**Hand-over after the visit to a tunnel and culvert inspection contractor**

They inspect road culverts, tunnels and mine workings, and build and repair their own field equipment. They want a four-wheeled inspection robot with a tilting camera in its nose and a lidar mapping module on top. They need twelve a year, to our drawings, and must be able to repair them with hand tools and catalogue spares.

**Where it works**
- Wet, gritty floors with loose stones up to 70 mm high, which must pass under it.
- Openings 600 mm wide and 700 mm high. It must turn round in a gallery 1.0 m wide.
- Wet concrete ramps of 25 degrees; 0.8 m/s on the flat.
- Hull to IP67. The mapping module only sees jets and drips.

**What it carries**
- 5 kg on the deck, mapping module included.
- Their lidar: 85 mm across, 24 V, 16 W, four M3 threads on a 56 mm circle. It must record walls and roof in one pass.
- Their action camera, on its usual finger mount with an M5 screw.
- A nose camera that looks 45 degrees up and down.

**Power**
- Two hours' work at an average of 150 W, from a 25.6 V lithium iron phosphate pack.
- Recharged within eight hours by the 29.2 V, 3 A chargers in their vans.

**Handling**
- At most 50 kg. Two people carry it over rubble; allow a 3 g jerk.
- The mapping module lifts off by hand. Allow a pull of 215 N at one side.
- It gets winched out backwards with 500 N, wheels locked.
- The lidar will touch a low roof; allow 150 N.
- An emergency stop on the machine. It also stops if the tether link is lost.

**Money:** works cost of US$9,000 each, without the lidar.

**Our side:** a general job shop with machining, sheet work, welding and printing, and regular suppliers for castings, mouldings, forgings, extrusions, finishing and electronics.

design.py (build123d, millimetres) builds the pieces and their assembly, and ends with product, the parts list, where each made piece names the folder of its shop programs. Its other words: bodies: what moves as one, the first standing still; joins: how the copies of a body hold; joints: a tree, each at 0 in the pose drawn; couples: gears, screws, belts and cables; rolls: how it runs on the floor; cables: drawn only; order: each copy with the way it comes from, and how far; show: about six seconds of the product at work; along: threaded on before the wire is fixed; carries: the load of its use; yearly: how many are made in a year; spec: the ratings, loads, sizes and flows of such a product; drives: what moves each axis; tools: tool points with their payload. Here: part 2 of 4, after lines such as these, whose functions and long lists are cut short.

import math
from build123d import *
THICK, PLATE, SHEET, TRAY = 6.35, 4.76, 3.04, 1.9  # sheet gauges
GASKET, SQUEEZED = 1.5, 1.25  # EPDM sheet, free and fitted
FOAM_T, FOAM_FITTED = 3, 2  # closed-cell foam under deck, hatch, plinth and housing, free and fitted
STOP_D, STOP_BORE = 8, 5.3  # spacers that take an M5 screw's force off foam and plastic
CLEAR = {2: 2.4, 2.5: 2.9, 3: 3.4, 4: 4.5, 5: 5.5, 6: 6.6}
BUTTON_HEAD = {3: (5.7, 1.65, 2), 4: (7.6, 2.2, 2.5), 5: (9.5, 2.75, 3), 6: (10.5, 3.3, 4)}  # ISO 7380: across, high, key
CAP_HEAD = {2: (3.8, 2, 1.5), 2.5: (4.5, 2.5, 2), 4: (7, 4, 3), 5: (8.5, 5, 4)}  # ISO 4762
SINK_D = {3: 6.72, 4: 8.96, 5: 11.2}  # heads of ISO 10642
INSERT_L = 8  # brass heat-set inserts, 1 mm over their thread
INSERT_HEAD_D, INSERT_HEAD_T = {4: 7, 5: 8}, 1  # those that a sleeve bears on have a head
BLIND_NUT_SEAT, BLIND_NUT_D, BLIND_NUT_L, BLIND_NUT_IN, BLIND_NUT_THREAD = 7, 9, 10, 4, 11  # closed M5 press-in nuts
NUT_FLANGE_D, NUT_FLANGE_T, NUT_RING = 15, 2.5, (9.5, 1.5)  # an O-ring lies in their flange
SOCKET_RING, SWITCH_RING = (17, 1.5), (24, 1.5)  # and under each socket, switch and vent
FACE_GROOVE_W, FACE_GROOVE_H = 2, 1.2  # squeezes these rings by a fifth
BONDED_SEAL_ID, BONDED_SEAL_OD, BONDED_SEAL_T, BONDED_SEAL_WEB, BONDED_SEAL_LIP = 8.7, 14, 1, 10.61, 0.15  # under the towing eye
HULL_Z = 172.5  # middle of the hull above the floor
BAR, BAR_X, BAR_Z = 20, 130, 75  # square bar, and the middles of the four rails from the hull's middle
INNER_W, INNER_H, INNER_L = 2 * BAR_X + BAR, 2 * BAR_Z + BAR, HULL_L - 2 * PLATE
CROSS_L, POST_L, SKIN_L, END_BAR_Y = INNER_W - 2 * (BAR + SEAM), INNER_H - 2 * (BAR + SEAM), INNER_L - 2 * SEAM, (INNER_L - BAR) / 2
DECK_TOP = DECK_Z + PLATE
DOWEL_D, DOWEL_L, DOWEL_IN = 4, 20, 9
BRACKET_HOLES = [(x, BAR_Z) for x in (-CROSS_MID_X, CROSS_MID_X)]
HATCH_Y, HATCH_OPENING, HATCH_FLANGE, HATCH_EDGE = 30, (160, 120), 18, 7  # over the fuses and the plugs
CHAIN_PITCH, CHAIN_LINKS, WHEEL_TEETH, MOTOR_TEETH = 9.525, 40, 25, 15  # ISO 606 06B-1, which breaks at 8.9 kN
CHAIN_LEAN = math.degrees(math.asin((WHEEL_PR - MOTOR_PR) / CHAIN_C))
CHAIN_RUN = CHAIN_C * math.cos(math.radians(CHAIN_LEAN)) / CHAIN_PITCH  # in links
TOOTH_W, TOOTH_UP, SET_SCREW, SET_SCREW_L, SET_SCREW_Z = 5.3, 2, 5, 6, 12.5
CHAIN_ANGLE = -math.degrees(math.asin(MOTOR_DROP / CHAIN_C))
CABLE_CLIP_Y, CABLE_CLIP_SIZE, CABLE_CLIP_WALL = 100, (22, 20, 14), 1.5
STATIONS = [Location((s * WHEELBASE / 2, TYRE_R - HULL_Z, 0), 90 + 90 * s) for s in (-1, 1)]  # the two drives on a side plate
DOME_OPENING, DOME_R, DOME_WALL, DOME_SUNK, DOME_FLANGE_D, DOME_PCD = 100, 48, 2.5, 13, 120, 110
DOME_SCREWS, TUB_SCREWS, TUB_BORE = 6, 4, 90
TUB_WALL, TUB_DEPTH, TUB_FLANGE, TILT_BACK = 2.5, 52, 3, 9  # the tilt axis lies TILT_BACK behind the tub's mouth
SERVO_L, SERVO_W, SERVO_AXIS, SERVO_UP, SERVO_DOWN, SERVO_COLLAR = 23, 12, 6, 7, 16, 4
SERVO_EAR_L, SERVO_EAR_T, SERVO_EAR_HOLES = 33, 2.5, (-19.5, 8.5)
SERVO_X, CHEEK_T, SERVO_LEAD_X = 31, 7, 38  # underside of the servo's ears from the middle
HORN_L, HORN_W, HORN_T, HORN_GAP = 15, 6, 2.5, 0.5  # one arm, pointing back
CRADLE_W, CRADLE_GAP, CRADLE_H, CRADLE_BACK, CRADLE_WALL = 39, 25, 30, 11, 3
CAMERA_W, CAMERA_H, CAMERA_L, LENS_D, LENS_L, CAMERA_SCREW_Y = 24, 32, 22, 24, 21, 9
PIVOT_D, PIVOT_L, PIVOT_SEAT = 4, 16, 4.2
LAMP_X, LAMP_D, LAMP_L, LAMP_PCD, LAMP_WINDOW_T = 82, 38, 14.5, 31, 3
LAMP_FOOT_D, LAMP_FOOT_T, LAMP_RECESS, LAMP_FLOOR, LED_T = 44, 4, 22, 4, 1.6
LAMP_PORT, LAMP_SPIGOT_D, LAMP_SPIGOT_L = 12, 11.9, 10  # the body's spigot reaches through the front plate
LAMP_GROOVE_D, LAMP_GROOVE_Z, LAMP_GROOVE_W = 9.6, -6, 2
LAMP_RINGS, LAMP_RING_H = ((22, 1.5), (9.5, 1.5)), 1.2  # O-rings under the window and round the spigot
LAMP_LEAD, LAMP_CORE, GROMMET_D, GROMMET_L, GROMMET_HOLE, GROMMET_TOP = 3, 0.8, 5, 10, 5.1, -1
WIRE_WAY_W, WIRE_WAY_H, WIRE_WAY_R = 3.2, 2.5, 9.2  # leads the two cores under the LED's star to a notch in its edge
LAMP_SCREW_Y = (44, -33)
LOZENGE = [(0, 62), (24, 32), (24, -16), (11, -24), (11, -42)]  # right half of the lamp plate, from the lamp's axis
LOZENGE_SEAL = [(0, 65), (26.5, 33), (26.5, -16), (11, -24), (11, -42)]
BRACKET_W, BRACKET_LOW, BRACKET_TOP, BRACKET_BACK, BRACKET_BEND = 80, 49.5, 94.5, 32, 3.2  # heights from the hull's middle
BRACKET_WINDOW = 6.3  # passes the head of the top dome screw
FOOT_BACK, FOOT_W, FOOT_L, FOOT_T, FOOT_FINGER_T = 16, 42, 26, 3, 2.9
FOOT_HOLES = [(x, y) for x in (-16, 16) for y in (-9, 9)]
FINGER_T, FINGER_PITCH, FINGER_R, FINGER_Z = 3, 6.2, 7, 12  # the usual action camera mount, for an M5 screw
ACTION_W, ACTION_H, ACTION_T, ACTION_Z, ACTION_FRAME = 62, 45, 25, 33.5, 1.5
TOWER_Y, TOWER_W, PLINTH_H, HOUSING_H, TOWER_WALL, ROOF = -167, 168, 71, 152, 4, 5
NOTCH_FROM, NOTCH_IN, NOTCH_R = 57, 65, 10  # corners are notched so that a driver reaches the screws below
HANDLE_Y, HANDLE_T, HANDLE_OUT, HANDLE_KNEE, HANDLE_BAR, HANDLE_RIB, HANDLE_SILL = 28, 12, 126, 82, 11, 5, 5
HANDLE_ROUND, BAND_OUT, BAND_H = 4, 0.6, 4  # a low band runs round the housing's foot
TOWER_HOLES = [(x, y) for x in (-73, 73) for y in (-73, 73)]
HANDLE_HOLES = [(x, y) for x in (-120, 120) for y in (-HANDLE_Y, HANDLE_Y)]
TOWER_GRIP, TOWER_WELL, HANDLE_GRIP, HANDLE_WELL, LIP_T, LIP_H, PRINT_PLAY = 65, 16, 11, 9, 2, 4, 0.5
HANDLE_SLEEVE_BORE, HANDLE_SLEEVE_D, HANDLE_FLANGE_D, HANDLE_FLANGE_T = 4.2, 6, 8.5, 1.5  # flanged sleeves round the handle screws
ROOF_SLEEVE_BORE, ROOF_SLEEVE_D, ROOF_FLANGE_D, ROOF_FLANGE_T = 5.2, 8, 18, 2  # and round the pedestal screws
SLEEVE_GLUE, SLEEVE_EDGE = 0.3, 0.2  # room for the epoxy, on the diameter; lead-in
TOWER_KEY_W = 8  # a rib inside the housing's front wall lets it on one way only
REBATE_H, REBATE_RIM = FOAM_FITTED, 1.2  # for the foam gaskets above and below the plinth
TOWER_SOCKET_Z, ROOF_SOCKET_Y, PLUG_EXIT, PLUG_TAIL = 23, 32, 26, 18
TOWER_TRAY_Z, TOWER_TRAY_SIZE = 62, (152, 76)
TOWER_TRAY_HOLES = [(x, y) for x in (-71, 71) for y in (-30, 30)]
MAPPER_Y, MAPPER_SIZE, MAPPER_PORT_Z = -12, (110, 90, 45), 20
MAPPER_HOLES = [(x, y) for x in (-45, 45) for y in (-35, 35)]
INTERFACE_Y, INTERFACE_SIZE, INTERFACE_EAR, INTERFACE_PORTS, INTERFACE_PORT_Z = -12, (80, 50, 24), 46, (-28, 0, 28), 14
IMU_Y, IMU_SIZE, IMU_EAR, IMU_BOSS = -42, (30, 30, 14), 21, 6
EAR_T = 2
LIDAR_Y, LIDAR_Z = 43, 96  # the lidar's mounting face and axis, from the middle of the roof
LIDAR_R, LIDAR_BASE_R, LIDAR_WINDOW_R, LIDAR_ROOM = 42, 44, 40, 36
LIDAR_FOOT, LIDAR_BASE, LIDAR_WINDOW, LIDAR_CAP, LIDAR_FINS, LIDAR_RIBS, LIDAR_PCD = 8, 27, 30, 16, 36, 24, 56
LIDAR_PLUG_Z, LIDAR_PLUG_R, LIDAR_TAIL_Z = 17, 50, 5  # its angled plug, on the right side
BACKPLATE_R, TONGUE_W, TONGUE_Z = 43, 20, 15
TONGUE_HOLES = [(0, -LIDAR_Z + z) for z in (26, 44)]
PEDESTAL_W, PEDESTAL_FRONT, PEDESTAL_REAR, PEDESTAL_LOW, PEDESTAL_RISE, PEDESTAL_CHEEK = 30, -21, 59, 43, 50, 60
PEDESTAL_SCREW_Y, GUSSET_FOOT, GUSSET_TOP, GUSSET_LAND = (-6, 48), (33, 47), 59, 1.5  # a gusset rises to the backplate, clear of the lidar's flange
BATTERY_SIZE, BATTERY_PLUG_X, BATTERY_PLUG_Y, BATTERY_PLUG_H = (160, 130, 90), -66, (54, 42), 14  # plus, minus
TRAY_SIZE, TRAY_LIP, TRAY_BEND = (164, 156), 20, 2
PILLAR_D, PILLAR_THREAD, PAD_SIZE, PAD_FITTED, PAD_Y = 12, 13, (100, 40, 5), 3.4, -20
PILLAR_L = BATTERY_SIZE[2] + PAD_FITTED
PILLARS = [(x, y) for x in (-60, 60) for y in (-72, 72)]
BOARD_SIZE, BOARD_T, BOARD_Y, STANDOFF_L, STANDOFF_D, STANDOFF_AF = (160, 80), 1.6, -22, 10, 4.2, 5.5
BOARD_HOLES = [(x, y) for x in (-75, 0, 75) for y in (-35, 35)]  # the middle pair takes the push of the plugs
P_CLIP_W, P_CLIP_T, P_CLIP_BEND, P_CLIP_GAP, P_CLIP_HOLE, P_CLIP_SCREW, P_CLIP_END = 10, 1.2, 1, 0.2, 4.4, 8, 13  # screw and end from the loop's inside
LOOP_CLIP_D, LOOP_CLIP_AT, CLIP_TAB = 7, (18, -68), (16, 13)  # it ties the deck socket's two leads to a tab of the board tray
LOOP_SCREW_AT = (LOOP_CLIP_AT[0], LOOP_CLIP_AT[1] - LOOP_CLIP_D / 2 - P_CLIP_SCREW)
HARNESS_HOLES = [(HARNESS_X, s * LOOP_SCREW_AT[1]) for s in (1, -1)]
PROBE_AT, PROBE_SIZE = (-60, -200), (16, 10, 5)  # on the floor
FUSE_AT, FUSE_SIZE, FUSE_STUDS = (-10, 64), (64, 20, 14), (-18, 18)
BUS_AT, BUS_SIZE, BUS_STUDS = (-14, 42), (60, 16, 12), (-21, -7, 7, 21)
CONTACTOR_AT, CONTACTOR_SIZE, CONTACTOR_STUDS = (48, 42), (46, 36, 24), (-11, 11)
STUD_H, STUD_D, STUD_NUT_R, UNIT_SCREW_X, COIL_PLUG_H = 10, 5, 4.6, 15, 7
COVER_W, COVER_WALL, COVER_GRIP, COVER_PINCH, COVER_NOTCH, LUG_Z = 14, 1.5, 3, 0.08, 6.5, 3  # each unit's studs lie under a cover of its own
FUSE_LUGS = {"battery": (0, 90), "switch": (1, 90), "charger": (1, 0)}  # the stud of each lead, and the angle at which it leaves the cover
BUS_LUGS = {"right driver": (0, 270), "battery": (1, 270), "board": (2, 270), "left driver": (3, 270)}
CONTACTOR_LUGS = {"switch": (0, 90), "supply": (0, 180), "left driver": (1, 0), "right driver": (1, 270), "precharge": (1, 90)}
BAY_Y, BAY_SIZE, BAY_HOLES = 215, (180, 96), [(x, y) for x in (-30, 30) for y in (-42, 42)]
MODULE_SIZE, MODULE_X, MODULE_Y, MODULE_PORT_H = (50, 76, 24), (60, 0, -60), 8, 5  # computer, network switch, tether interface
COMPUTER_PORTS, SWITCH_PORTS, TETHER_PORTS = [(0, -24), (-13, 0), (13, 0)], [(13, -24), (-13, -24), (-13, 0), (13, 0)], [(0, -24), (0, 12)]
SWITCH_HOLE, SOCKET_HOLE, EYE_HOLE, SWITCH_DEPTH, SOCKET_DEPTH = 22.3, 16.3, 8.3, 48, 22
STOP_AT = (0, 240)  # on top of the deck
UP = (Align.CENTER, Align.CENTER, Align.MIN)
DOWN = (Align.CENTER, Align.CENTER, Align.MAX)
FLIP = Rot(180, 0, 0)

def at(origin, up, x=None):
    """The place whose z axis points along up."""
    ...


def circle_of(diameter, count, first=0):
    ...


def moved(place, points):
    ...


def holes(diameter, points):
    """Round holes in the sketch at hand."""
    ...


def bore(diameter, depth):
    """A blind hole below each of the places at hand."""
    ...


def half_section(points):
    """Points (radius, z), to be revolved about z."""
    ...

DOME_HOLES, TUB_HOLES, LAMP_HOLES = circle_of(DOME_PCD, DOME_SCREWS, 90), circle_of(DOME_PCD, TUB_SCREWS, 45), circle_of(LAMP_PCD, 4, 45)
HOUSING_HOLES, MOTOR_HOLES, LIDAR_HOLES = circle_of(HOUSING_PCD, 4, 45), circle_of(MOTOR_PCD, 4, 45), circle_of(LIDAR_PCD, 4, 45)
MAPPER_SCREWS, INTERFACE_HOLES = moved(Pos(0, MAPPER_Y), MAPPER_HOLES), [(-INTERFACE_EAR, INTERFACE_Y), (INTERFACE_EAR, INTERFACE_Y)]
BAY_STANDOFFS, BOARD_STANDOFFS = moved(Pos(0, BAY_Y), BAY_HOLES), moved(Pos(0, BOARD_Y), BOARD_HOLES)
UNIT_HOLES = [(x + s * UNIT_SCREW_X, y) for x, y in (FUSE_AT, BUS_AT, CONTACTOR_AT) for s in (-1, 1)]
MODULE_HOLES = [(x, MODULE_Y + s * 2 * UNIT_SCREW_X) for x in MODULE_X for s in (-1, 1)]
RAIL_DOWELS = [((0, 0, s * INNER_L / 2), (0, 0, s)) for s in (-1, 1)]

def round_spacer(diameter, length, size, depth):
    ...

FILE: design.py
def make_cable_clip():
    """Sticks under a rail or the deck, at y = 0, and keeps two leads off the chains."""
    wide, high, long = CABLE_CLIP_SIZE
    with BuildPart() as clip:
        with BuildSketch():
            with Locations((3, -high / 2)):
                RectangleRounded(wide, high, 2)
                RectangleRounded(wide - 2 * CABLE_CLIP_WALL, high - 2 * CABLE_CLIP_WALL, 2, mode=Mode.SUBTRACT)
                with Locations((wide / 2, high / 4)):
                    Rectangle(wide / 2, 2, mode=Mode.SUBTRACT)
        extrude(amount=long / 2, both=True)
    return clip.part


# ================================================================ dome, camera and lamps
def make_dome():
    """The front of its flange lies on z = 0."""
    with BuildPart() as dome:
        with Locations((0, 0, -DOME_SUNK)):
            Sphere(DOME_R)
        split(bisect_by=Plane.XY)
        with BuildSketch():
            Circle(DOME_FLANGE_D / 2)
            holes(CLEAR[3], DOME_HOLES)
        extrude(amount=-DOME_WALL)
        with Locations((0, 0, -DOME_SUNK)):
            Sphere(DOME_R - DOME_WALL, mode=Mode.SUBTRACT)
    return dome.part


def make_dome_gasket():
    with BuildPart() as gasket:
        with BuildSketch():
            Circle(DOME_FLANGE_D / 2)
            Circle(DOME_OPENING / 2, mode=Mode.SUBTRACT)
            holes(CLEAR[3], DOME_HOLES)
        extrude(amount=GASKET)
    return gasket.part


def make_dome_ring():
    """Presses the dome's flange on its gasket, and carries the camera tub"""
    with BuildPart() as clamp:
        with BuildSketch():
            Circle(DOME_FLANGE_D / 2)
            Circle(TUB_BORE / 2, mode=Mode.SUBTRACT)
            holes(3, DOME_HOLES + TUB_HOLES)
        extrude(amount=PLATE)
    return clamp.part


SERVO_CHEEK = SERVO_X - SERVO_EAR_T  # the face that the servo's ears bear on
PIVOT_X = CRADLE_W / 2 + 0.5


def make_camera_tub():
    """Its mouth lies on z = 0; the servo goes in from +x and the pivot pin from -x."""
    floor = TUB_WALL - TUB_DEPTH
    with BuildPart() as tub:
        with BuildSketch():
            Circle(DOME_FLANGE_D / 2)
            holes(CLEAR[3], TUB_HOLES)
        extrude(amount=-TUB_FLANGE)
        Cylinder(TUB_BORE / 2 + TUB_WALL, TUB_DEPTH, align=DOWN)
        bore(TUB_BORE, -floor)
        with Locations((SERVO_CHEEK - CHEEK_T / 2, 0, floor)):
            Box(CHEEK_T, SERVO_W + 10, 4 - floor, align=UP)
        with Locations((-PIVOT_X - CHEEK_T / 2, 0, floor)):
            Box(CHEEK_T, 14, 7 - TILT_BACK - floor, align=UP)
        with Locations((SERVO_CHEEK, 0, -TILT_BACK + SERVO_AXIS - SERVO_L / 2)):
            Box(2 * CHEEK_T + 2, SERVO_W + 0.6, SERVO_L + 0.6, mode=Mode.SUBTRACT)  # window for the servo
        with Locations((TUB_BORE / 2 + 6, 0, 0)):
            Box(24, SERVO_W + 2, SERVO_EAR_L + 1, align=DOWN, mode=Mode.SUBTRACT)
        with Locations(*[at((SERVO_CHEEK, 0, x - TILT_BACK), (1, 0, 0)) for x in SERVO_EAR_HOLES]):
            bore(1.7, CHEEK_T)
        with Locations(at((-TUB_BORE / 2 - 5, 0, -TILT_BACK), (-1, 0, 0))):
            bore(PIVOT_D + 3, 10)
            bore(PIVOT_SEAT, TUB_BORE / 2)
        with BuildSketch(Plane.XY.offset(floor)):
            SlotOverall(56, 12, rotation=90)  # the camera's lead swings here
            with Locations((SERVO_LEAD_X, 0)):
                Circle(4)
        extrude(amount=-TUB_WALL, mode=Mode.SUBTRACT)
    return tub.part


def make_camera_cradle():
    """Tilts about x; the camera looks along +z."""
    with BuildPart() as cradle:
        with BuildSketch(Plane.YZ):
            Circle(CRADLE_H / 2 - 1)
            with Locations((0, -CRADLE_BACK - CRADLE_WALL)):
                Rectangle(CRADLE_H, CRADLE_BACK + CRADLE_WALL, align=(Align.CENTER, Align.MIN))
        extrude(amount=CRADLE_W / 2, both=True)
        with Locations((0, 0, -CRADLE_BACK)):
            Box(CRADLE_GAP, CRADLE_H, CRADLE_H, align=UP, mode=Mode.SUBTRACT)
            bore(7, CRADLE_WALL)
            with Locations((0, -CAMERA_SCREW_Y), (0, CAMERA_SCREW_Y)):
                bore(CLEAR[2], CRADLE_WALL)
        with BuildSketch(Plane.YZ.offset(CRADLE_W / 2)):
            with Locations((0, (HORN_W - HORN_L) / 2)):
                SlotOverall(HORN_L + 0.4, HORN_W + 0.4, rotation=90)  # the servo's horn keys in here
        extrude(amount=-HORN_T, mode=Mode.SUBTRACT)
        with Locations(at((CRADLE_GAP / 2, 0, 0), (-1, 0, 0))):
            bore(4.4, 2.5)
            bore(CLEAR[2], CRADLE_W)
        with Locations(at((-CRADLE_W / 2, 0, 0), (-1, 0, 0))):
            bore(PIVOT_D + 0.3, CRADLE_W / 2)
    return cradle.part


def make_dome_camera():
    """Its back lies on z = 0."""
    with BuildPart() as camera:
        with BuildSketch():
            RectangleRounded(CAMERA_W, CAMERA_H, 3)
        extrude(amount=CAMERA_L)
        r, tip = LENS_D / 2, CAMERA_L + LENS_L
        revolve(half_section([(0, CAMERA_L), (r - 2, CAMERA_L), (r - 2, CAMERA_L + 4), (r, CAMERA_L + 4), (r, CAMERA_L + 10), (r - 1, CAMERA_L + 10), (r - 1, CAMERA_L + 12),
                              (r, CAMERA_L + 12), (r, tip), (r - 2, tip), (r - 5, tip - 3), (0, tip - 2)]), Axis.Z)
        with Locations(*[Pos(0, y) * FLIP for y in (-CAMERA_SCREW_Y, CAMERA_SCREW_Y)]):
            bore(2, 5)
    return camera.part


def make_servo_case():
    """The underside of its ears lies on z = 0, and its output turns about z"""
    middle = SERVO_AXIS - SERVO_L / 2
    with BuildPart() as case:
        with Locations((middle, 0, -SERVO_DOWN)):
            Box(SERVO_L, SERVO_W, SERVO_DOWN + SERVO_UP, align=UP)
        with BuildSketch():
            with Locations((middle, 0)):
                RectangleRounded(SERVO_EAR_L, SERVO_W, 1)
            holes(2.3, [(x, 0) for x in SERVO_EAR_HOLES])
        extrude(amount=SERVO_EAR_T)
        Cylinder(SERVO_W / 2 - 0.3, SERVO_UP + SERVO_COLLAR, align=UP)
        with Locations((0, 0, SERVO_UP + SERVO_COLLAR)):
            bore(4.9, 6)
    return case.part


HORN_Z = SERVO_UP + SERVO_COLLAR + HORN_GAP


def make_servo_output():
    with BuildPart() as output:
        with Locations((0, 0, HORN_Z)):
            Cylinder(2.4, 6 + HORN_GAP, align=DOWN)
        with BuildSketch(Plane.XY.offset(HORN_Z)):
            with Locations(((HORN_W - HORN_L) / 2, 0)):
                SlotOverall(HORN_L, HORN_W)
        extrude(amount=HORN_T)
        with Locations((0, 0, HORN_Z + HORN_T)):
            bore(2, 6)
    return output.part


def lozenge(half):
    with BuildSketch() as outline:
        Polygon(*half[::-1], *[(-x, y) for x, y in half[1:]], align=None)
        fillet([v for v in outline.vertices() if v.Y > 0 and abs(v.X) > 1], 30)
        fillet(outline.vertices().sort_by(Axis.Y)[-1], 11)
        fillet([v for v in outline.vertices() if v.Y < 0], 5)
        holes(CLEAR[5], [(0, y) for y in LAMP_SCREW_Y])
        holes(LAMP_PORT + 0.2, [(0, 0)])
    return outline.sketch


def make_lamp_plate():
    with BuildPart() as plate:
        extrude(lozenge(LOZENGE), amount=SHEET)
        with Locations(*LAMP_HOLES):
            Hole(2.5 / 2, SHEET)
    return plate.part


def make_lamp_gasket():
    with BuildPart() as gasket:
        extrude(lozenge(LOZENGE_SEAL), amount=GASKET)
    return gasket.part


LAMP_SEAT = LAMP_RINGS[0][0] / 2 + LAMP_RINGS[0][1] + 0.3
LAMP_INSIDE = [(LAMP_SEAT, LAMP_L), (LAMP_SEAT, LAMP_L - LAMP_RING_H), (LAMP_RECESS / 2, LAMP_L - LAMP_RING_H), (LAMP_RECESS / 2, LAMP_FLOOR), (GROMMET_HOLE / 2, LAMP_FLOOR),
               (GROMMET_HOLE / 2, -LAMP_SPIGOT_L)]
LAMP_BACK = [(LAMP_SPIGOT_D / 2 - 0.5, -LAMP_SPIGOT_L), (LAMP_SPIGOT_D / 2, 0.5 - LAMP_SPIGOT_L), (LAMP_SPIGOT_D / 2, 0), (LAMP_FOOT_D / 2 - 0.5, 0), (LAMP_FOOT_D / 2, 0.5)]
LAMP_FRONT = [(LAMP_FOOT_D / 2, LAMP_FOOT_T - 1), (LAMP_FOOT_D / 2 - 1, LAMP_FOOT_T), (LAMP_D / 2, LAMP_FOOT_T), (LAMP_D / 2, LAMP_L - 0.5), (LAMP_D / 2 - 0.5, LAMP_L)]


def make_lamp_body():
    """Leads the LED's heat through the lamp plate to the hull. An O-ring on its spigot seals the hull, however the plate bears."""
    with BuildPart() as body:
        revolve(half_section(LAMP_BACK + LAMP_FRONT + LAMP_INSIDE), Axis.Z)
        with BuildSketch(Plane.XY.offset(LAMP_GROOVE_Z)):
            Circle(LAMP_PORT / 2)
            Circle(LAMP_GROOVE_D / 2, mode=Mode.SUBTRACT)
        extrude(amount=-LAMP_GROOVE_W, mode=Mode.SUBTRACT)
        with BuildSketch(Plane.XY.offset(LAMP_FLOOR)):
            SlotCenterPoint((0, -WIRE_WAY_R / 2), (0, 0), WIRE_WAY_W)
        extrude(amount=-WIRE_WAY_H, mode=Mode.SUBTRACT)
        with Locations(*LAMP_HOLES):
            Hole(CLEAR[2.5] / 2, LAMP_L)
    return body.part


def make_lamp_window():
    with BuildPart() as window:
        with BuildSketch():
            Circle(LAMP_D / 2)
            holes(CLEAR[2.5], LAMP_HOLES)
        extrude(amount=LAMP_WINDOW_T)
    return window.part


def make_lamp_led():
    """A star with a notch in each side, and a solder pad on either hand of the lowest."""
    with BuildPart() as led:
        with BuildSketch():
            RegularPolygon(LAMP_RECESS / 2 - 0.3, 6)
            holes(WIRE_WAY_W, circle_of(2 * WIRE_WAY_R, 6, 30))
        extrude(amount=LED_T)
        Cylinder(3.5, LED_T + 5, align=UP)
        fillet(led.edges().sort_by(Axis.Z)[-1], 3)
        with Locations(*[(s * (WIRE_WAY_W / 2 + 1), 1.2 - WIRE_WAY_R, LED_T) for s in (-1, 1)]):
            Box(2, 2, 0.5, align=UP)
    return led.part


def make_lamp_reflector():
    """Stands on a narrow foot round the emitter, clear of the solder pads."""
    r, high = LAMP_RECESS / 2 - 0.1, LAMP_L - LAMP_FLOOR - LED_T
    with BuildPart() as reflector:
        revolve(half_section([(3.8, 0), (5, 0), (8.5, high / 2 - 1), (r, high - 1), (r, high), (r - 0.8, high), (7.5, high / 2 - 1), (3.8, 0.6)]), Axis.Z)
    return reflector.part


# ================================================================ action camera
def make_camera_bracket():
    """In the front plate's frame: one leg lies on its face at z = 0, the other reaches back over the deck."""
    with BuildPart() as bracket:
        with BuildSketch(Plane.YZ) as section:
            Polygon((BRACKET_LOW, 0), (BRACKET_TOP, 0), (BRACKET_TOP, -BRACKET_BACK), (BRACKET_TOP + SHEET, -BRACKET_BACK), (BRACKET_TOP + SHEET, SHEET), (BRACKET_LOW, SHEET), align=None)
            fillet(section.vertices().sort_by_distance((BRACKET_TOP, 0, 0))[0], BRACKET_BEND)
            fillet(section.vertices().sort_by_distance((BRACKET_TOP + SHEET, SHEET, 0))[0], BRACKET_BEND + SHEET)
        extrude(amount=BRACKET_W / 2, both=True)
        with Locations(*BRACKET_HOLES):
            Hole(CLEAR[5] / 2, SHEET)
        with Locations(DOME_HOLES[0]):
            Hole(BRACKET_WINDOW / 2, SHEET)
        with Locations(*[(x, BRACKET_TOP + SHEET, -FOOT_BACK - y) for x, y in FOOT_HOLES]):
            Cylinder(CLEAR[3] / 2, 2 * SHEET, rotation=(90, 0, 0), mode=Mode.SUBTRACT)
    return bracket.part


def fingers(places, thickness, root):
    """Fingers of the mount, round about x at z = FINGER_Z and square at z = root."""
    with BuildPart() as comb:
        with BuildSketch(*[Plane.YZ.offset(x) for x in places]):
            with Locations((0, (FINGER_Z + root) / 2)):
                Rectangle(2 * FINGER_R, abs(FINGER_Z - root))
            with Locations((0, FINGER_Z)):
                Circle(FINGER_R)
                Circle(CLEAR[5] / 2, mode=Mode.SUBTRACT)
        extrude(amount=thickness / 2, both=True)
    return comb.part


def make_camera_foot():
    with BuildPart() as foot:
        with BuildSketch():
            RectangleRounded(FOOT_W, FOOT_L, 3)
            holes(CLEAR[3], FOOT_HOLES)
        extrude(amount=FOOT_T)
        add(fingers((-FINGER_PITCH, 0, FINGER_PITCH), FOOT_FINGER_T, FOOT_T))
    return foot.part


ACTION_FACE = Plane((0, -ACTION_T / 2, ACTION_Z + FINGER_Z), x_dir=(1, 0, 0), z_dir=(0, -1, 0))
ACTION_LENS, ACTION_LENS_AT = (27, 25), (15, 8)
ACTION_SIDE, ACTION_WINDOW, ACTION_BUTTON = Plane((ACTION_W / 2, -1.5, ACTION_Z + FINGER_Z - 10), x_dir=(0, 1, 0), z_dir=(1, 0, 0)), 14, 9


def make_action_camera():
    """Camera and frame stand in the foot's coordinates."""
    with BuildPart() as camera:
        with BuildSketch(ACTION_FACE):
            RectangleRounded(ACTION_W, ACTION_H, 7)
        extrude(amount=-ACTION_T)
        fillet(camera.edges().group_by(Axis.Y)[0], 2)
        with BuildSketch(ACTION_FACE.offset(-2)):
            with Locations(ACTION_LENS_AT):
                RectangleRounded(*ACTION_LENS, 5.5)
        extrude(amount=7)
        with BuildSketch(ACTION_FACE.offset(5)):
            with Locations(ACTION_LENS_AT):
                RectangleRounded(ACTION_LENS[0] - 4, ACTION_LENS[1] - 4, 3.5)
        extrude(amount=-1.5, mode=Mode.SUBTRACT)
        with BuildSketch(ACTION_SIDE):
            RectangleRounded(ACTION_BUTTON, ACTION_BUTTON, 2.5)  # mode button
        extrude(amount=1)
    return camera.part


def make_action_lens():
    with BuildPart() as glass:
        with BuildSketch(ACTION_FACE.offset(3.5)):
            with Locations(ACTION_LENS_AT):
                RectangleRounded(ACTION_LENS[0] - 4, ACTION_LENS[1] - 4, 3.5)
        extrude(amount=1.2)
        with Locations(ACTION_FACE.offset(4.7).location * Pos(*ACTION_LENS_AT)):
            bore(13, 0.6)
    return glass.part


def make_action_frame():
    with BuildPart() as frame:
        with BuildSketch(ACTION_FACE.offset(-2)):
            RectangleRounded(ACTION_W + 2 * ACTION_FRAME, ACTION_H + 2 * ACTION_FRAME, 7 + ACTION_FRAME)
            RectangleRounded(ACTION_W, ACTION_H, 7, mode=Mode.SUBTRACT)
        extrude(amount=2 - ACTION_T)
        with Locations((12, 2, FINGER_Z + ACTION_Z + ACTION_H / 2 + ACTION_FRAME)):
            Box(30, 16, 2.5, align=UP)  # latch
        with BuildSketch(ACTION_SIDE):
            RectangleRounded(ACTION_WINDOW, ACTION_WINDOW, 3)  # window for the mode button
        extrude(amount=ACTION_FRAME, both=True, mode=Mode.SUBTRACT)
        add(fingers((-FINGER_PITCH / 2, FINGER_PITCH / 2), FINGER_T, FINGER_Z + ACTION_Z - ACTION_H / 2 - 0.5))
    return frame.part


# ================================================================ tower
def notched(inset=0):
    """The housing's plan."""
    half = TOWER_W / 2
    with BuildSketch() as plan:
        Polygon(*[p for k in range(4) for p in moved(Rot(0, 0, 90 * k), [(half, NOTCH_FROM), (NOTCH_IN, NOTCH_IN), (NOTCH_FROM, half)])], align=None)
        fillet(plan.vertices(), NOTCH_R)
        if inset:
            offset(amount=-inset)
    return plan.sketch


def make_tower_base():
    """Lies flat on the deck, and leads the mapping computer's heat into it. Its screws' heads are bedded in sealant"""
    with BuildPart() as base:
        with BuildSketch():
            RectangleRounded(TOWER_W, TOWER_W, 8)
            holes(CLEAR[5], TOWER_HOLES)
        extrude(amount=SHEET)
        for size, places in ((3, MAPPER_SCREWS), (4, TOWER_TRAY_HOLES)):
            with Locations(*[Pos(x, y) * FLIP for x, y in places]):
                CounterSinkHole(CLEAR[size] / 2, SINK_D[size] / 2, counter_sink_angle=90)
    return base.part


def make_plinth():
    """A buttress stands under each handle. The tower comes off whole, with one plug and four corner screws that bear on metal sleeves."""
    with BuildPart() as plinth:
        with BuildSketch():
            RectangleRounded(TOWER_W, TOWER_W, 8)
            with Locations((0, -HANDLE_Y), (0, HANDLE_Y)):
                RectangleRounded(2 * HANDLE_OUT, HANDLE_T, 3)
                RectangleRounded(TOWER_W + 2 * HANDLE_RIB, HANDLE_T + 4, 3)
        extrude(amount=PLINTH_H)
        for z in (0, PLINTH_H - REBATE_H):
            extrude(Pos(0, 0, z) * notched(REBATE_RIM), amount=REBATE_H, mode=Mode.SUBTRACT)  # for the foam gaskets
        extrude(notched(TOWER_WALL + PRINT_PLAY), amount=PLINTH_H + LIP_H)  # lip that centres the housing
        extrude(notched(TOWER_WALL + PRINT_PLAY + LIP_T), amount=PLINTH_H + LIP_H, mode=Mode.SUBTRACT)
        with Locations((0, TOWER_WALL + LIP_T - TOWER_W / 2, PLINTH_H - REBATE_H)):
            Box(TOWER_KEY_W + 2 * PRINT_PLAY, 2 * LIP_T, REBATE_H + LIP_H, align=UP, mode=Mode.SUBTRACT)  # notch for the housing's rib
        with Locations(*TOWER_TRAY_HOLES):
            Box(16, 10, TOWER_TRAY_Z, align=UP)
        with Locations(*[(x, y, TOWER_TRAY_Z) for x, y in TOWER_TRAY_HOLES]):
            bore(3 + 1, INSERT_L - 1)
        with Locations(*[Pos(x, y) * FLIP for x, y in TOWER_TRAY_HOLES]):
            bore(4 + 1, INSERT_L + 2)
        with Locations(*[(x, y, PLINTH_H) for x, y in TOWER_HOLES]):
            CounterBoreHole((STOP_D + SLEEVE_GLUE) / 2, TOWER_WELL / 2, PLINTH_H - TOWER_GRIP)
        with Locations(*[Pos(x, y) * FLIP for x, y in HANDLE_HOLES]):
            CounterBoreHole((HANDLE_SLEEVE_D + SLEEVE_GLUE) / 2, HANDLE_WELL / 2, PLINTH_H - HANDLE_GRIP)
        with Locations(at((0, TOWER_W / 2, TOWER_SOCKET_Z), (0, 1, 0))):
            bore(SOCKET_HOLE, 2 * TOWER_WALL)
    return plinth.part


def flanged_sleeve(inside, outside, length, flange, flange_t):
    """Takes a screw's force from its head to the head of the insert, past the plastic. It is bedded in epoxy, with its end flush"""
    with BuildPart() as sleeve:
        Cylinder(outside / 2, length, align=UP)
        chamfer(sleeve.edges().sort_by(Axis.Z)[-1], SLEEVE_EDGE)
        Cylinder(flange / 2, flange_t, align=DOWN)
        Hole(inside / 2)
    return sleeve.part


HANDLE_SLEEVE = HANDLE_SLEEVE_BORE, HANDLE_SLEEVE_D, HANDLE_GRIP, HANDLE_FLANGE_D, HANDLE_FLANGE_T
ROOF_SLEEVE = ROOF_SLEEVE_BORE, ROOF_SLEEVE_D, ROOF, ROOF_FLANGE_D, ROOF_FLANGE_T


def make_handle_sleeve():
    return flanged_sleeve(*HANDLE_SLEEVE)


def make_roof_sleeve():
    """The O-ring under the screw's head seals on its flange."""
    return flanged_sleeve(*ROOF_SLEEVE)


def headed_insert_hole(size):
    """A cone leads the insert in, prints without support, and takes the melt."""
    head = INSERT_HEAD_D[size]
    bore(head, INSERT_HEAD_T)
    with Locations((0, 0, -INSERT_HEAD_T)):
        Cone((size + 1) / 2, head / 2, (head - size - 1) / 2, align=DOWN, mode=Mode.SUBTRACT)
    bore(size + 1, INSERT_HEAD_T + INSERT_L + 2)


def make_housing_gasket():
    """Closed-cell foam, squeezed by a third"""
    with BuildPart() as gasket:
        extrude(notched(REBATE_RIM + 0.1), amount=FOAM_T)
        extrude(notched(TOWER_WALL + PRINT_PLAY - 0.1), amount=FOAM_T, mode=Mode.SUBTRACT)
    return gasket.part


def make_housing():
    half = TOWER_W / 2
    slope = (HOUSING_H - HANDLE_KNEE) / (HANDLE_OUT - half - 3)
    inner = HANDLE_OUT - HANDLE_BAR
    with BuildPart() as handle:
        with BuildSketch(Plane.XZ) as side:
            Polygon((half - 3, 0), (HANDLE_OUT, 0), (HANDLE_OUT, HANDLE_KNEE), (half + 3, HOUSING_H), (half - 3, HOUSING_H), align=None)
            fillet(side.vertices().sort_by_distance((HANDLE_OUT, HANDLE_KNEE, 0))[0], 12)
            with BuildSketch(mode=Mode.SUBTRACT) as window:
                Polygon((half + HANDLE_RIB, HANDLE_SILL), (inner, HANDLE_SILL), (inner, HANDLE_KNEE - 4), (half + HANDLE_RIB, HANDLE_KNEE - 4 + slope * (inner - half - HANDLE_RIB)), align=None)
                fillet(window.vertices(), 3)
        extrude(amount=HANDLE_T / 2, both=True)
        fillet([e for e in handle.edges() if abs(abs(e.center().Y) - HANDLE_T / 2) < 0.01 and e.center().X > half + 1 and e.center().Z > 1], HANDLE_ROUND)
    with BuildPart() as housing:
        extrude(notched(), amount=HOUSING_H)
        chamfer(housing.edges().group_by(Axis.Z)[-1], 1)
        with Locations(*[Location((0, y, 0), turn) for y in (-HANDLE_Y, HANDLE_Y) for turn in (0, 180)]):
            add(handle.part)
        with BuildSketch():
            add(notched(-BAND_OUT))
            with Locations((0, -HANDLE_Y), (0, HANDLE_Y)):
                RectangleRounded(2 * (HANDLE_OUT + BAND_OUT), HANDLE_T + 2 * BAND_OUT, 3)
        extrude(amount=BAND_H)
        extrude(notched(TOWER_WALL), amount=HOUSING_H - ROOF, mode=Mode.SUBTRACT)
        with Locations((0, TOWER_WALL - half, 0)):
            Box(TOWER_KEY_W, 2 * (PRINT_PLAY + LIP_T), HOUSING_H - ROOF, align=UP)
        with Locations(*[(x, IMU_Y, HOUSING_H - ROOF) for x in (-IMU_EAR, IMU_EAR)]):
            Cylinder(2 + TOWER_WALL, IMU_BOSS, align=DOWN)  # for the inertial unit
        with Locations(*[Pos(x, IMU_Y, HOUSING_H - ROOF - IMU_BOSS) * FLIP for x in (-IMU_EAR, IMU_EAR)]):
            bore(3 + 1, INSERT_L - 1)
        with Locations(*[Pos(x, y) * FLIP for x, y in HANDLE_HOLES]):
            headed_insert_hole(4)
        with Locations(*[(0, y, HOUSING_H) for y in PEDESTAL_SCREW_Y]):
            bore(ROOF_SLEEVE_D + SLEEVE_GLUE, ROOF)
        with Locations((-LIDAR_PLUG_R, ROOF_SOCKET_Y, HOUSING_H)):
            bore(SOCKET_HOLE, ROOF)
    return housing.part

def make_pedestal():
    """Stands in the roof's coordinates. The backplate's tongue is bedded in its pocket in epoxy, which leaves it no play."""
    slot, gusset = LIDAR_Y + THICK, LIDAR_Y - PRINT_PLAY
    with BuildPart() as pedestal:
        with BuildSketch(Plane.YZ):
            Polygon((PEDESTAL_FRONT, 0), (PEDESTAL_REAR, 0), (PEDESTAL_REAR, PEDESTAL_CHEEK), (slot, PEDESTAL_CHEEK),
                    (slot, PEDESTAL_RISE), (gusset, PEDESTAL_RISE), (gusset, GUSSET_TOP), (gusset - GUSSET_LAND, GUSSET_TOP), GUSSET_FOOT, (PEDESTAL_FRONT, PEDESTAL_LOW), align=None)
        extrude(amount=PEDESTAL_W / 2, both=True)
        fillet([e for e in pedestal.edges().filter_by(Axis.Z) if e.bounding_box().min.Z < 1], 2)
        with Locations((0, slot, TONGUE_Z)):
            Box(TONGUE_W + 2 * PRINT_PLAY, THICK + PRINT_PLAY, PEDESTAL_RISE - TONGUE_Z, align=(Align.CENTER, Align.MAX, Align.MIN), mode=Mode.SUBTRACT)
        with Locations(*[Pos(0, y) * FLIP for y in PEDESTAL_SCREW_Y]):
            headed_insert_hole(5)
        with Locations(*[at((x, PEDESTAL_REAR, LIDAR_Z + z), (0, 1, 0)) for x, z in TONGUE_HOLES]):
            bore(CLEAR[4], PEDESTAL_REAR - slot)
    return pedestal.part


def make_backplate():
    """Carries the lidar and spreads its heat. The origin is the lidar's axis."""
    with BuildPart() as plate:
        with BuildSketch():
            Circle(BACKPLATE_R)
            Rectangle(TONGUE_W, LIDAR_Z - TONGUE_Z, align=(Align.CENTER, Align.MAX))
            holes(CLEAR[3], LIDAR_HOLES)
            holes(4, TONGUE_HOLES)
        extrude(amount=THICK)
    return plate.part


def make_lidar_base():
    """The lidar's mounting face lies on z = 0. Its plug stands out to -x, and sends the lead to the rear."""
    skirt, collar, waist = LIDAR_FOOT + 2, LIDAR_BASE - 4, LIDAR_ROOM + 1
    with BuildPart() as rib:
        with BuildSketch(Plane.YZ.offset(LIDAR_ROOM)):
            Polygon((-0.6, skirt), (0.6, skirt), (4.2, collar), (-4.2, collar), align=None)
        extrude(amount=LIDAR_WINDOW_R + 0.7 - LIDAR_ROOM)
    with BuildPart() as base:
        revolve(half_section([(0, 0), (LIDAR_ROOM, 0), (LIDAR_ROOM, LIDAR_FOOT), (LIDAR_BASE_R, LIDAR_FOOT), (LIDAR_BASE_R, skirt), (waist, skirt), (waist, collar),
                              (LIDAR_WINDOW_R + 1, collar), (LIDAR_WINDOW_R + 1, LIDAR_BASE), (LIDAR_ROOM, LIDAR_BASE), (LIDAR_ROOM, LIDAR_BASE - 6),
                              (4.05, LIDAR_BASE - 6), (4.05, LIDAR_FOOT), (0, LIDAR_FOOT)]), Axis.Z)
        with PolarLocations(0, LIDAR_RIBS, 180 / LIDAR_RIBS):
            add(rib.part)
        with Locations(at((-LIDAR_ROOM - 0.5, 0, LIDAR_PLUG_Z), (-1, 0, 0))):
            Cylinder(5.8, LIDAR_PLUG_R + 5 - LIDAR_ROOM, align=UP)
        with Locations((-LIDAR_PLUG_R, 0, LIDAR_TAIL_Z)):
            Cylinder(4.5, LIDAR_PLUG_Z - LIDAR_TAIL_Z, align=UP)
        with Locations(*[Pos(x, y) * FLIP for x, y in LIDAR_HOLES]):
            bore(3, 8)
    return base.part


def make_lidar_window():
    with BuildPart() as window:
        with BuildSketch(Plane.XY.offset(LIDAR_BASE)):
            Circle(LIDAR_WINDOW_R)
            Circle(LIDAR_ROOM + 2, mode=Mode.SUBTRACT)
        extrude(amount=LIDAR_WINDOW)
    return window.part


def make_lidar_cap():
    """Radial fins that lean in toward their tips, round a low dome."""
    low = LIDAR_BASE + LIDAR_WINDOW
    top = low + LIDAR_CAP
    with BuildPart() as fin:
        with BuildSketch(Plane.XZ):
            Polygon((13, low + 1), (LIDAR_R - 0.1, low + 1), (LIDAR_R - 2.5, top), (17, top), (13, top - 6), align=None)
        extrude(amount=0.9, both=True)
    with BuildPart() as cap:
        with BuildSketch(Plane.XZ):
            with BuildLine():
                Polyline((0, top - 3), (0, low), (LIDAR_R, low), (LIDAR_R, low + 2), (15, top - 7))
                ThreePointArc((15, top - 7), (8, top - 4.1), (0, top - 3))
            make_face()
        revolve(axis=Axis.Z)
        with PolarLocations(0, LIDAR_FINS):
            add(fin.part)
    return cap.part


def make_lidar_turret():
    """Spins inside the window, with a sending and a receiving lens"""
    with BuildPart() as turret:
        with Locations((0, 0, LIDAR_FOOT)):
            Cylinder(4, LIDAR_BASE, align=UP)
        with Locations((0, 0, LIDAR_BASE - 5)):
            Cylinder(LIDAR_ROOM - 2, 4, align=UP)
            Box(44, 30, LIDAR_WINDOW, align=UP)
        with Locations(*[at((x, 0, LIDAR_BASE + LIDAR_WINDOW / 2), (0, 1, 0)) for x in (-11, 11)]):
            Cylinder(9.5, 27, align=UP)
    return turret.part


# ================================================================ trays and electrics
def make_tower_tray():
    with BuildPart() as tray:
        with BuildSketch():
            RectangleRounded(*TOWER_TRAY_SIZE, 8)
            with Locations((0, INTERFACE_Y)):
                RectangleRounded(70, 36, 8, mode=Mode.SUBTRACT)
            holes(CLEAR[3], TOWER_TRAY_HOLES + INTERFACE_HOLES)
        extrude(amount=TRAY)
    return tray.part


BATTERY_ROOM = BATTERY_SIZE[0] + 2 * TRAY_BEND + 1


def make_battery_tray():
    """Its two lips hold the battery across the hull, the pillars hold it lengthwise."""
    with BuildPart() as tray:
        with BuildSketch(Plane.XZ) as section:
            Rectangle(BATTERY_ROOM + 2 * TRAY, TRAY_LIP, align=(Align.CENTER, Align.MIN))
            fillet(section.vertices().group_by(Axis.Y)[0], TRAY_BEND + TRAY)
            with Locations((0, TRAY)):
                RectangleRounded(BATTERY_ROOM, 2 * TRAY_LIP, TRAY_BEND, align=(Align.CENTER, Align.MIN), mode=Mode.SUBTRACT)
        extrude(amount=TRAY_SIZE[1] / 2, both=True)
        with Locations(*PILLARS):
            Hole(CLEAR[5] / 2, TRAY)
    return tray.part


def make_pillar():
    return round_spacer(PILLAR_D, PILLAR_L, 5, PILLAR_THREAD)


def make_battery_pad():
    with BuildPart() as pad:
        with BuildSketch():
            RectangleRounded(*PAD_SIZE[:2], 3)
        extrude(amount=PAD_SIZE[2])
    return pad.part


def make_board_tray():
    """Holds the battery down through the pad, and carries the control board and the switchgear."""
    with BuildPart() as tray:
        with BuildSketch():
            RectangleRounded(*TRAY_SIZE, 5)
            with Locations(LOOP_SCREW_AT, *HARNESS_HOLES):
                RectangleRounded(*CLIP_TAB, 3)
            holes(4, [LOOP_SCREW_AT])
            holes(CLEAR[4], HARNESS_HOLES)
            holes(CLEAR[5], PILLARS)
            holes(STANDOFF_D, BOARD_STANDOFFS)
            holes(CLEAR[3], UNIT_HOLES)
            with Locations((BATTERY_PLUG_X, sum(BATTERY_PLUG_Y) / 2)):
                RectangleRounded(22, 30, 3, mode=Mode.SUBTRACT)
        extrude(amount=SHEET)
    return tray.part


def make_computer_tray():
    with BuildPart() as tray:
        with BuildSketch():
            RectangleRounded(*BAY_SIZE, 5)
            holes(CLEAR[3], BAY_HOLES + MODULE_HOLES)
        extrude(amount=TRAY)
    return tray.part


def make_control_board():
    with BuildPart() as board:
        with BuildSketch():
            RectangleRounded(*BOARD_SIZE, 3)
            holes(3.2, BOARD_HOLES)
        extrude(amount=BOARD_T)
    return board.part


def case(size, taps=()):
    """The box of a bought unit, with M3 holes in its underside."""
    with BuildSketch() as plan:
        RectangleRounded(*size[:2], 3)
    with BuildPart() as box:
        extrude(plan.sketch, amount=size[2])
        chamfer(box.edges().group_by(Axis.Z)[-1], 1)
        if taps:
            with Locations(*[Pos(x, y) * FLIP for x, y in taps]):
                bore(3, UNIT_THREAD)
    return box.part


UNIT_THREAD = 7
UNIT_TAPS, MODULE_TAPS = [(-UNIT_SCREW_X, 0), (UNIT_SCREW_X, 0)], [(0, -2 * UNIT_SCREW_X), (0, 2 * UNIT_SCREW_X)]


def make_battery():
    with BuildPart() as battery:
        add(case(BATTERY_SIZE))
        with Locations(*[(BATTERY_PLUG_X, y, BATTERY_SIZE[2]) for y in BATTERY_PLUG_Y]):
            Box(16, 10, BATTERY_PLUG_H, align=UP)
    return battery.part


def switchgear(size, studs):
    with BuildPart() as unit:
        add(case(size, UNIT_TAPS))
        with BuildSketch(Plane.XY.offset(size[2])):
            with Locations(*[(x, 0) for x in studs]):
                RegularPolygon(STUD_NUT_R, 6)
        extrude(amount=4)
        with Locations(*[(x, 0, size[2]) for x in studs]):
            Cylinder(STUD_D / 2, STUD_H, align=UP)
    return unit.part


def lug_places(size, studs, lugs):
    """On a unit's top, at each lead's stud, with x along the lead."""
    return {name: Location((studs[k], 0, size[2]), angle) for name, (k, angle) in lugs.items()}


FUSE_WAYS, BUS_WAYS = lug_places(FUSE_SIZE, FUSE_STUDS, FUSE_LUGS), lug_places(BUS_SIZE, BUS_STUDS, BUS_LUGS)
CONTACTOR_WAYS = lug_places(CONTACTOR_SIZE, CONTACTOR_STUDS, CONTACTOR_LUGS)


def stud_cover(size, width, studs, ways):
    """Pushes onto the tips of the studs. Each lead's insulated lug fills a notch in its rim, so it lifts off with the leads in place."""
    with BuildPart() as cover:
        with BuildSketch(Plane.XY.offset(size[2])) as plan:
            RectangleRounded(size[0] - 2, width, 2)
        extrude(amount=STUD_H + COVER_WALL)
        fillet(cover.edges().group_by(Axis.Z)[-1], 1)
        extrude(offset(plan.sketch, -COVER_WALL, mode=Mode.PRIVATE), amount=STUD_H, mode=Mode.SUBTRACT)
        with Locations(*ways.values()):
            Box(size[1], COVER_NOTCH, COVER_NOTCH, align=(Align.MIN, Align.CENTER, Align.MIN), mode=Mode.SUBTRACT)
        with Locations(*[(x, 0, size[2] + STUD_H) for x in studs]):
            Cylinder(STUD_D / 2 + COVER_WALL, COVER_GRIP, align=DOWN)
            bore(STUD_D - COVER_PINCH, COVER_GRIP)
    return cover.part


def make_fuse_cover():
    return stud_cover(FUSE_SIZE, FUSE_SIZE[1] - 2, FUSE_STUDS, FUSE_WAYS)


def make_bus_bar_cover():
    return stud_cover(BUS_SIZE, COVER_W, BUS_STUDS, BUS_WAYS)


def make_contactor_cover():
    return stud_cover(CONTACTOR_SIZE, COVER_W, CONTACTOR_STUDS, CONTACTOR_WAYS)


def make_main_fuse():
    return switchgear(FUSE_SIZE, FUSE_STUDS)


def make_bus_bar():
    return switchgear(BUS_SIZE, BUS_STUDS)


COIL_PLUG = (0, -12, CONTACTOR_SIZE[2])


def make_contactor():
    with BuildPart() as contactor:
        add(switchgear(CONTACTOR_SIZE, CONTACTOR_STUDS))
        with Locations(COIL_PLUG):
            Box(10, 6, COIL_PLUG_H, align=UP)
    return contactor.part


def module(ports):
    with BuildPart() as unit:
        add(case(MODULE_SIZE, MODULE_TAPS))
        with Locations(*[(x, y, MODULE_SIZE[2]) for x, y in ports]):
            Box(15, 13, MODULE_PORT_H, align=UP)
        with Locations((0, 28, MODULE_SIZE[2])):
            with GridLocations(6, 1, 7, 1):
                Box(3, 14, 3, align=DOWN, mode=Mode.SUBTRACT)
    return unit.part


def make_computer():
    return module(COMPUTER_PORTS)


def make_network_switch():
    return module(SWITCH_PORTS)


def make_tether_interface():
    return module(TETHER_PORTS)


def make_mapping_computer():
    length, width, height = MAPPER_SIZE
    with BuildPart() as computer:
        add(case(MAPPER_SIZE, MAPPER_HOLES))
        with Locations((0, 0, height)):
            with GridLocations(8, 1, 12, 1):
                Box(5, width, 12, align=DOWN, mode=Mode.SUBTRACT)
        with Locations((INTERFACE_PORTS[0], width / 2, MAPPER_PORT_Z), (0, -width / 2, MAPPER_PORT_Z)):
            Box(15, 4, 12)
    return computer.part


def eared(size, ear):
    """The box of a bought unit, with an ear at each end."""
    with BuildPart() as box:
        with BuildSketch():
            SlotCenterToCenter(2 * ear, 12)
            holes(CLEAR[3], [(-ear, 0), (ear, 0)])
        extrude(amount=EAR_T)
        add(case(size))
    return box.part


def make_lidar_interface():
    with BuildPart() as box:
        add(eared(INTERFACE_SIZE, INTERFACE_EAR))
        with Locations(*[(x, INTERFACE_SIZE[1] / 2, INTERFACE_PORT_Z) for x in INTERFACE_PORTS]):
            Box(15, 4, 12)
    return box.part


def make_inertial_unit():
    return eared(IMU_SIZE, IMU_EAR)


def make_leak_probe():
    return case(PROBE_SIZE)


def face_groove(o_ring, depth=FACE_GROOVE_H):
    """For an O-ring in a flange that bears at z = 0."""
    with BuildSketch() as groove:
        Circle((sum(o_ring) + FACE_GROOVE_W) / 2)
        Circle((sum(o_ring) - FACE_GROOVE_W) / 2, mode=Mode.SUBTRACT)
    extrude(groove.sketch, amount=depth, mode=Mode.SUBTRACT)


def make_stop_button():
    """Panel units: the panel's outer face lies on z = 0."""
    with BuildPart() as button:
        revolve(half_section([(0, -18), (11, -18), (11, 0), (15, 0), (15, 9), (9, 9), (9, 17), (20, 17), (20, 23), (16, 28), (0, 30)]), Axis.Z)
        face_groove(SWITCH_RING)
    return button.part


def make_main_switch():
    with BuildPart() as switch:
        revolve(half_section([(0, -18), (11, -18), (11, 0), (18, 0), (18, 6), (14, 10), (0, 10)]), Axis.Z)
        with BuildSketch():
            SlotOverall(34, 8, rotation=90)
        extrude(amount=24)
        face_groove(SWITCH_RING)
    return switch.part


def make_contact_block():
    """Screws onto a switch's barrel from inside."""
    with BuildPart() as block:
        with Locations((0, 0, -PLATE)):
            Cylinder(15, 10, align=DOWN)
        with Locations((0, 0, -SWITCH_DEPTH + 5)):
            Box(32, 30, SWITCH_DEPTH - PLATE - 15, align=UP)
            with Locations((-8, 0), (8, 0)):
                Box(10, 10, 5, align=DOWN)
        with Locations((0, 0, -PLATE)):
            bore(22, 16)
    return block.part


def make_panel_socket():
    with BuildPart() as socket:
        revolve(half_section([(0, -SOCKET_DEPTH), (6.5, -SOCKET_DEPTH), (6.5, -12), (8, -12), (8, 0), (11, 0), (11, 3), (7, 3), (7, 13), (5, 13), (5, 5), (0, 5)]), Axis.Z)
        with Locations((4.6, 0, 5)):
            Box(1.6, 1.6, 8, align=UP)  # key
        face_groove(SOCKET_RING)
    return socket.part


def make_socket_cap():
    """Stands on a socket's flange, and is stretched over its nose."""
    with BuildPart() as cap:
        Cylinder(9, 12.5, align=UP)
        chamfer(cap.edges().sort_by(Axis.Z)[-1], 1)
        with Locations(FLIP):
            bore(13.1, 10.2)
    return cap.part


def make_vent():
    with BuildPart() as vent:
        revolve(half_section([(4, -12), (8, -12), (8, 0), (11, 0), (11, 6), (9, 8), (0, 8), (0, 2), (4, 2)]), Axis.Z)
        face_groove(SOCKET_RING)
    return vent.part


def make_angled_plug():
    """Stands on a socket's flange, with its lead to +y."""
    with BuildPart() as plug:
        Cylinder(9.5, PLUG_EXIT + 4, align=UP)
        with Locations(at((0, 0, PLUG_EXIT - 3), (0, 1, 0))):
            Cylinder(5.5, PLUG_TAIL, align=UP)
        with Locations(FLIP):
            bore(14, 10.2)
    return plug.part


# ================================================================ standard parts
def hex_socket(key, top, depth):
    with BuildSketch(Plane.XY.offset(top)) as socket:
        RegularPolygon(key / 2, 6, major_radius=False)
    extrude(socket.sketch, amount=-depth, mode=Mode.SUBTRACT)


def shank(size, length):
    return [(0, -length), (0.39 * size, -length), (size / 2, 0.11 * size - length)]


def make_button_screw(size, length):
    across, high, key = BUTTON_HEAD[size]
    with BuildPart() as screw:
        revolve(half_section([*shank(size, length), (size / 2, 0), (across / 2, 0), (across / 2, 0.15 * high), (0.45 * across, 0.4 * high), (0.34 * across, 0.76 * high),
                              (0.22 * across, high), (0, high)]), Axis.Z)
        hex_socket(key, high, 0.6 * high)
    return screw.part


def make_cap_screw(size, length):
    across, high, key = CAP_HEAD[size]
    with BuildPart() as screw:
        revolve(half_section([*shank(size, length), (size / 2, 0), (across / 2, 0), (across / 2, 0.9 * high), (0.46 * across, high), (0, high)]), Axis.Z)
        hex_socket(key, high, 0.55 * high)
    return screw.part


def make_countersunk_screw(size, length):
    with BuildPart() as screw:
        revolve(half_section([*shank(size, length), (size / 2, (size - SINK_D[size]) / 2), (SINK_D[size] / 2, 0), (0, 0)]), Axis.Z)
        hex_socket(BUTTON_HEAD[size][2], 0, 0.44 * size)
    return screw.part


def make_set_screw():
    with BuildPart() as screw:
        revolve(half_section([*shank(SET_SCREW, SET_SCREW_L), (SET_SCREW / 2, 0), (0, 0)]), Axis.Z)
        hex_socket(2.5, 0, 2.3)
    return screw.part


def make_tapping_screw():
    with BuildPart() as screw:
        revolve(half_section([(0, -9.5), (0.2, -9.5), (1.1, -7.7), (1.1, 0), (2.1, 0), (2.1, 1), (1.4, 1.8), (0, 1.8)]), Axis.Z)
    return screw.part


def hexagon(flats, height, hole=0):
    with BuildPart() as prism:
        with BuildSketch():
            RegularPolygon(flats / 2, 6, major_radius=False)
            if hole:
                Circle(hole / 2, mode=Mode.SUBTRACT)
        extrude(amount=height)
    return prism.part


def make_hex_bolt(length):
    with BuildPart() as bolt:
        add(hexagon(10, 4))
        revolve(half_section([*shank(6, length), (3, 0), (0, 0)]), Axis.Z)
    return bolt.part


def make_lock_nut(size, flats, body, height):
    with BuildPart() as nut:
        add(hexagon(flats, body, size))
        revolve(half_section([(size / 2, body), (0.47 * flats, body), (0.4 * flats, height), (size / 2, height)]), Axis.Z)
    return nut.part


def make_dome_nut():
    with BuildPart() as nut:
        add(hexagon(8, 4))
        Cylinder(3.8, 10, align=UP)
        fillet(nut.edges().sort_by(Axis.Z)[-1], 3.6)
        with Locations(FLIP):
            bore(5, 6)
    return nut.part


def make_dowel(length):
    with BuildPart() as pin:
        Cylinder(DOWEL_D / 2, length, align=UP)
        chamfer(pin.edges().filter_by(GeomType.CIRCLE), 0.4)
    return pin.part


def make_insert(size, length):
    with BuildPart() as insert:
        Cylinder((size + 1) / 2, length, align=DOWN)
        bore(size, length)
    return insert.part


def make_headed_insert(size):
    """Its knurl stands proud of the hole, and melts into the wall"""
    with BuildPart() as insert:
        Cylinder(INSERT_HEAD_D[size] / 2, INSERT_HEAD_T, align=DOWN)
        Cylinder((size + 1) / 2 + 0.04, INSERT_HEAD_T + INSERT_L, align=DOWN)
        Hole(size / 2)
    return insert.part


def make_hexagon_standoff(size, across, length, depth):
    with BuildPart() as standoff:
        Cylinder(0.59 * across, length, align=UP)
        chamfer(standoff.edges().filter_by(GeomType.CIRCLE), 0.08 * across)
        with BuildSketch():
            RegularPolygon(across / 2, 6, major_radius=False, rotation=30)
        extrude(amount=length, mode=Mode.INTERSECT)
        with Locations((0, 0, depth), (0, 0, length)):
            bore(size, depth)
    return standoff.part


def make_floor_standoff():
    """A self-sealing screw holds it from under the floor."""
    return make_hexagon_standoff(3, STANDOFF_AF, STANDOFF_L, STANDOFF_L / 2)


def make_standoff(length):
    with BuildPart() as standoff:
        Cylinder(STANDOFF_D / 2, length, align=UP)
        with Locations((0, 0, length)):
            bore(3, length)
    return standoff.part


def make_blind_nut():
    """Pressed in from inside the hull up to its flange, at z = 0. Its knurled shank grips, its closed end seals the thread, and its O-ring seals the hole."""
    with BuildPart() as nut:
        Cylinder(BLIND_NUT_D / 2, BLIND_NUT_L, align=DOWN)
        Cylinder(NUT_FLANGE_D / 2, NUT_FLANGE_T, align=DOWN)
        face_groove(NUT_RING, -FACE_GROOVE_H)
        Cylinder(BLIND_NUT_SEAT / 2 + 0.04, BLIND_NUT_IN, align=UP)
        with Locations((0, 0, BLIND_NUT_IN)):
            bore(5, BLIND_NUT_THREAD)
    return nut.part


def make_bonded_seal_ring():
    with BuildPart() as ring:
        with BuildSketch():
            Circle(BONDED_SEAL_OD / 2)
            Circle(BONDED_SEAL_WEB / 2, mode=Mode.SUBTRACT)
        extrude(amount=BONDED_SEAL_T)
    return ring.part


def make_bonded_seal_lip():
    r, w = BONDED_SEAL_ID / 2, BONDED_SEAL_WEB / 2 - 0.01
    with BuildPart() as lip:
        with BuildSketch(Plane.XZ):  # highest near the bore, sloping to the steel
            Polygon((r, 0.3 * BONDED_SEAL_T), (r + 0.25 * (w - r), -BONDED_SEAL_LIP), (r + 0.5 * (w - r), -BONDED_SEAL_LIP), (w, 0), (w, BONDED_SEAL_T),
                    (r + 0.5 * (w - r), BONDED_SEAL_T + BONDED_SEAL_LIP), (r + 0.25 * (w - r), BONDED_SEAL_T + BONDED_SEAL_LIP), (r, 0.7 * BONDED_SEAL_T), align=None)
        revolve(axis=Axis.Z)
    return lip.part


def make_o_ring(inside, cord):
    with BuildPart() as seal:
        Torus((inside + cord) / 2, cord / 2)
    return seal.part


def make_p_clip(diameter):
    """Drawn closed. The leads run along y, and the screw stands at +x."""
    loop, bend, end = (diameter + P_CLIP_T) / 2, P_CLIP_BEND + P_CLIP_T / 2, diameter / 2 + P_CLIP_END
    middle, upper = loop + P_CLIP_T / 2, 1.5 * P_CLIP_T + P_CLIP_GAP
    fall = math.degrees(math.asin((middle - upper - bend) / (loop + bend)))
    root = (loop + bend) * math.cos(math.radians(fall))
    with BuildPart() as band:
        with BuildLine(Plane.XZ) as path:
            Line((end, P_CLIP_T / 2), (0, P_CLIP_T / 2))
            CenterArc((0, middle), loop, -90, -270 - fall)
            CenterArc((root, upper + bend), bend, 180 - fall, 90 + fall)
            Line((root, upper), (end, upper))
        with BuildSketch(Plane((end, 0, P_CLIP_T / 2), x_dir=(0, 1, 0), z_dir=(-1, 0, 0))):
            Rectangle(P_CLIP_W, P_CLIP_T)
        sweep(path=path.line)
        with Locations((diameter / 2 + P_CLIP_SCREW, 0)):
            Hole(P_CLIP_HOLE / 2)
        fillet(band.edges().filter_by(Axis.Z).group_by(Axis.X)[-1], 0.4 * P_CLIP_W)
    return band.part


def make_eye_bolt():
    with BuildPart() as eye:
        revolve(half_section([*shank(8, 13), (4, 0), (10, 0), (10, 3), (7, 6), (0, 6)]), Axis.Z)
        with Locations((0, 0, 18)):
            Torus(14, 4, rotation=(90, 0, 0))
    return eye.part


# ================================================================ where things stand
SIDES = [at((s * INNER_W / 2, 0, HULL_Z), (s, 0, 0), (0, s, 0)) for s in (1, -1)]  # left, right; z runs outward from the inner face
ENDS = FRONT, REAR = [at((0, s * INNER_L / 2, HULL_Z), (0, s, 0), (-s, 0, 0)) for s in (-1, 1)]
FACE, BACK = FRONT * Pos(0, 0, PLATE), REAR * Pos(0, 0, PLATE)
RAILS = [at((x * BAR_X, 0, HULL_Z + z * BAR_Z), (0, -x * z, 0), (x, 0, 0)) for x in (1, -1) for z in (-1, 1)]
CROSS_BARS = [at((0, y * END_BAR_Y, HULL_Z + z * BAR_Z), (y * z, 0, 0), (0, y, 0)) for y in (-1, 1) for z in (-1, 1)]
DOWELS = [place * at(*hole) * Pos(0, 0, -DOWEL_IN) for place in RAILS for hole in RAIL_DOWELS]
HATCH, STOP = Pos(0, HATCH_Y, DECK_TOP + FOAM_FITTED), Pos(*STOP_AT, DECK_TOP)
WHEELS = ["left front", "left rear", "right rear", "right front"]
DRIVES = [side * station * Pos(0, 0, PLATE) for side in SIDES for station in STATIONS]
WHEEL_MESH = CHAIN_ANGLE + 90 - CHAIN_LEAN  # the sprockets' gaps meet the chain's rollers
MOTOR_MESH = WHEEL_MESH + CHAIN_RUN % 1 * 360 / MOTOR_TEETH
AXLES = [drive * Rot(0, 0, WHEEL_MESH + 360 / WHEEL_TEETH * tooth) for drive, tooth in zip(DRIVES, (21, 2, 0, 7))]
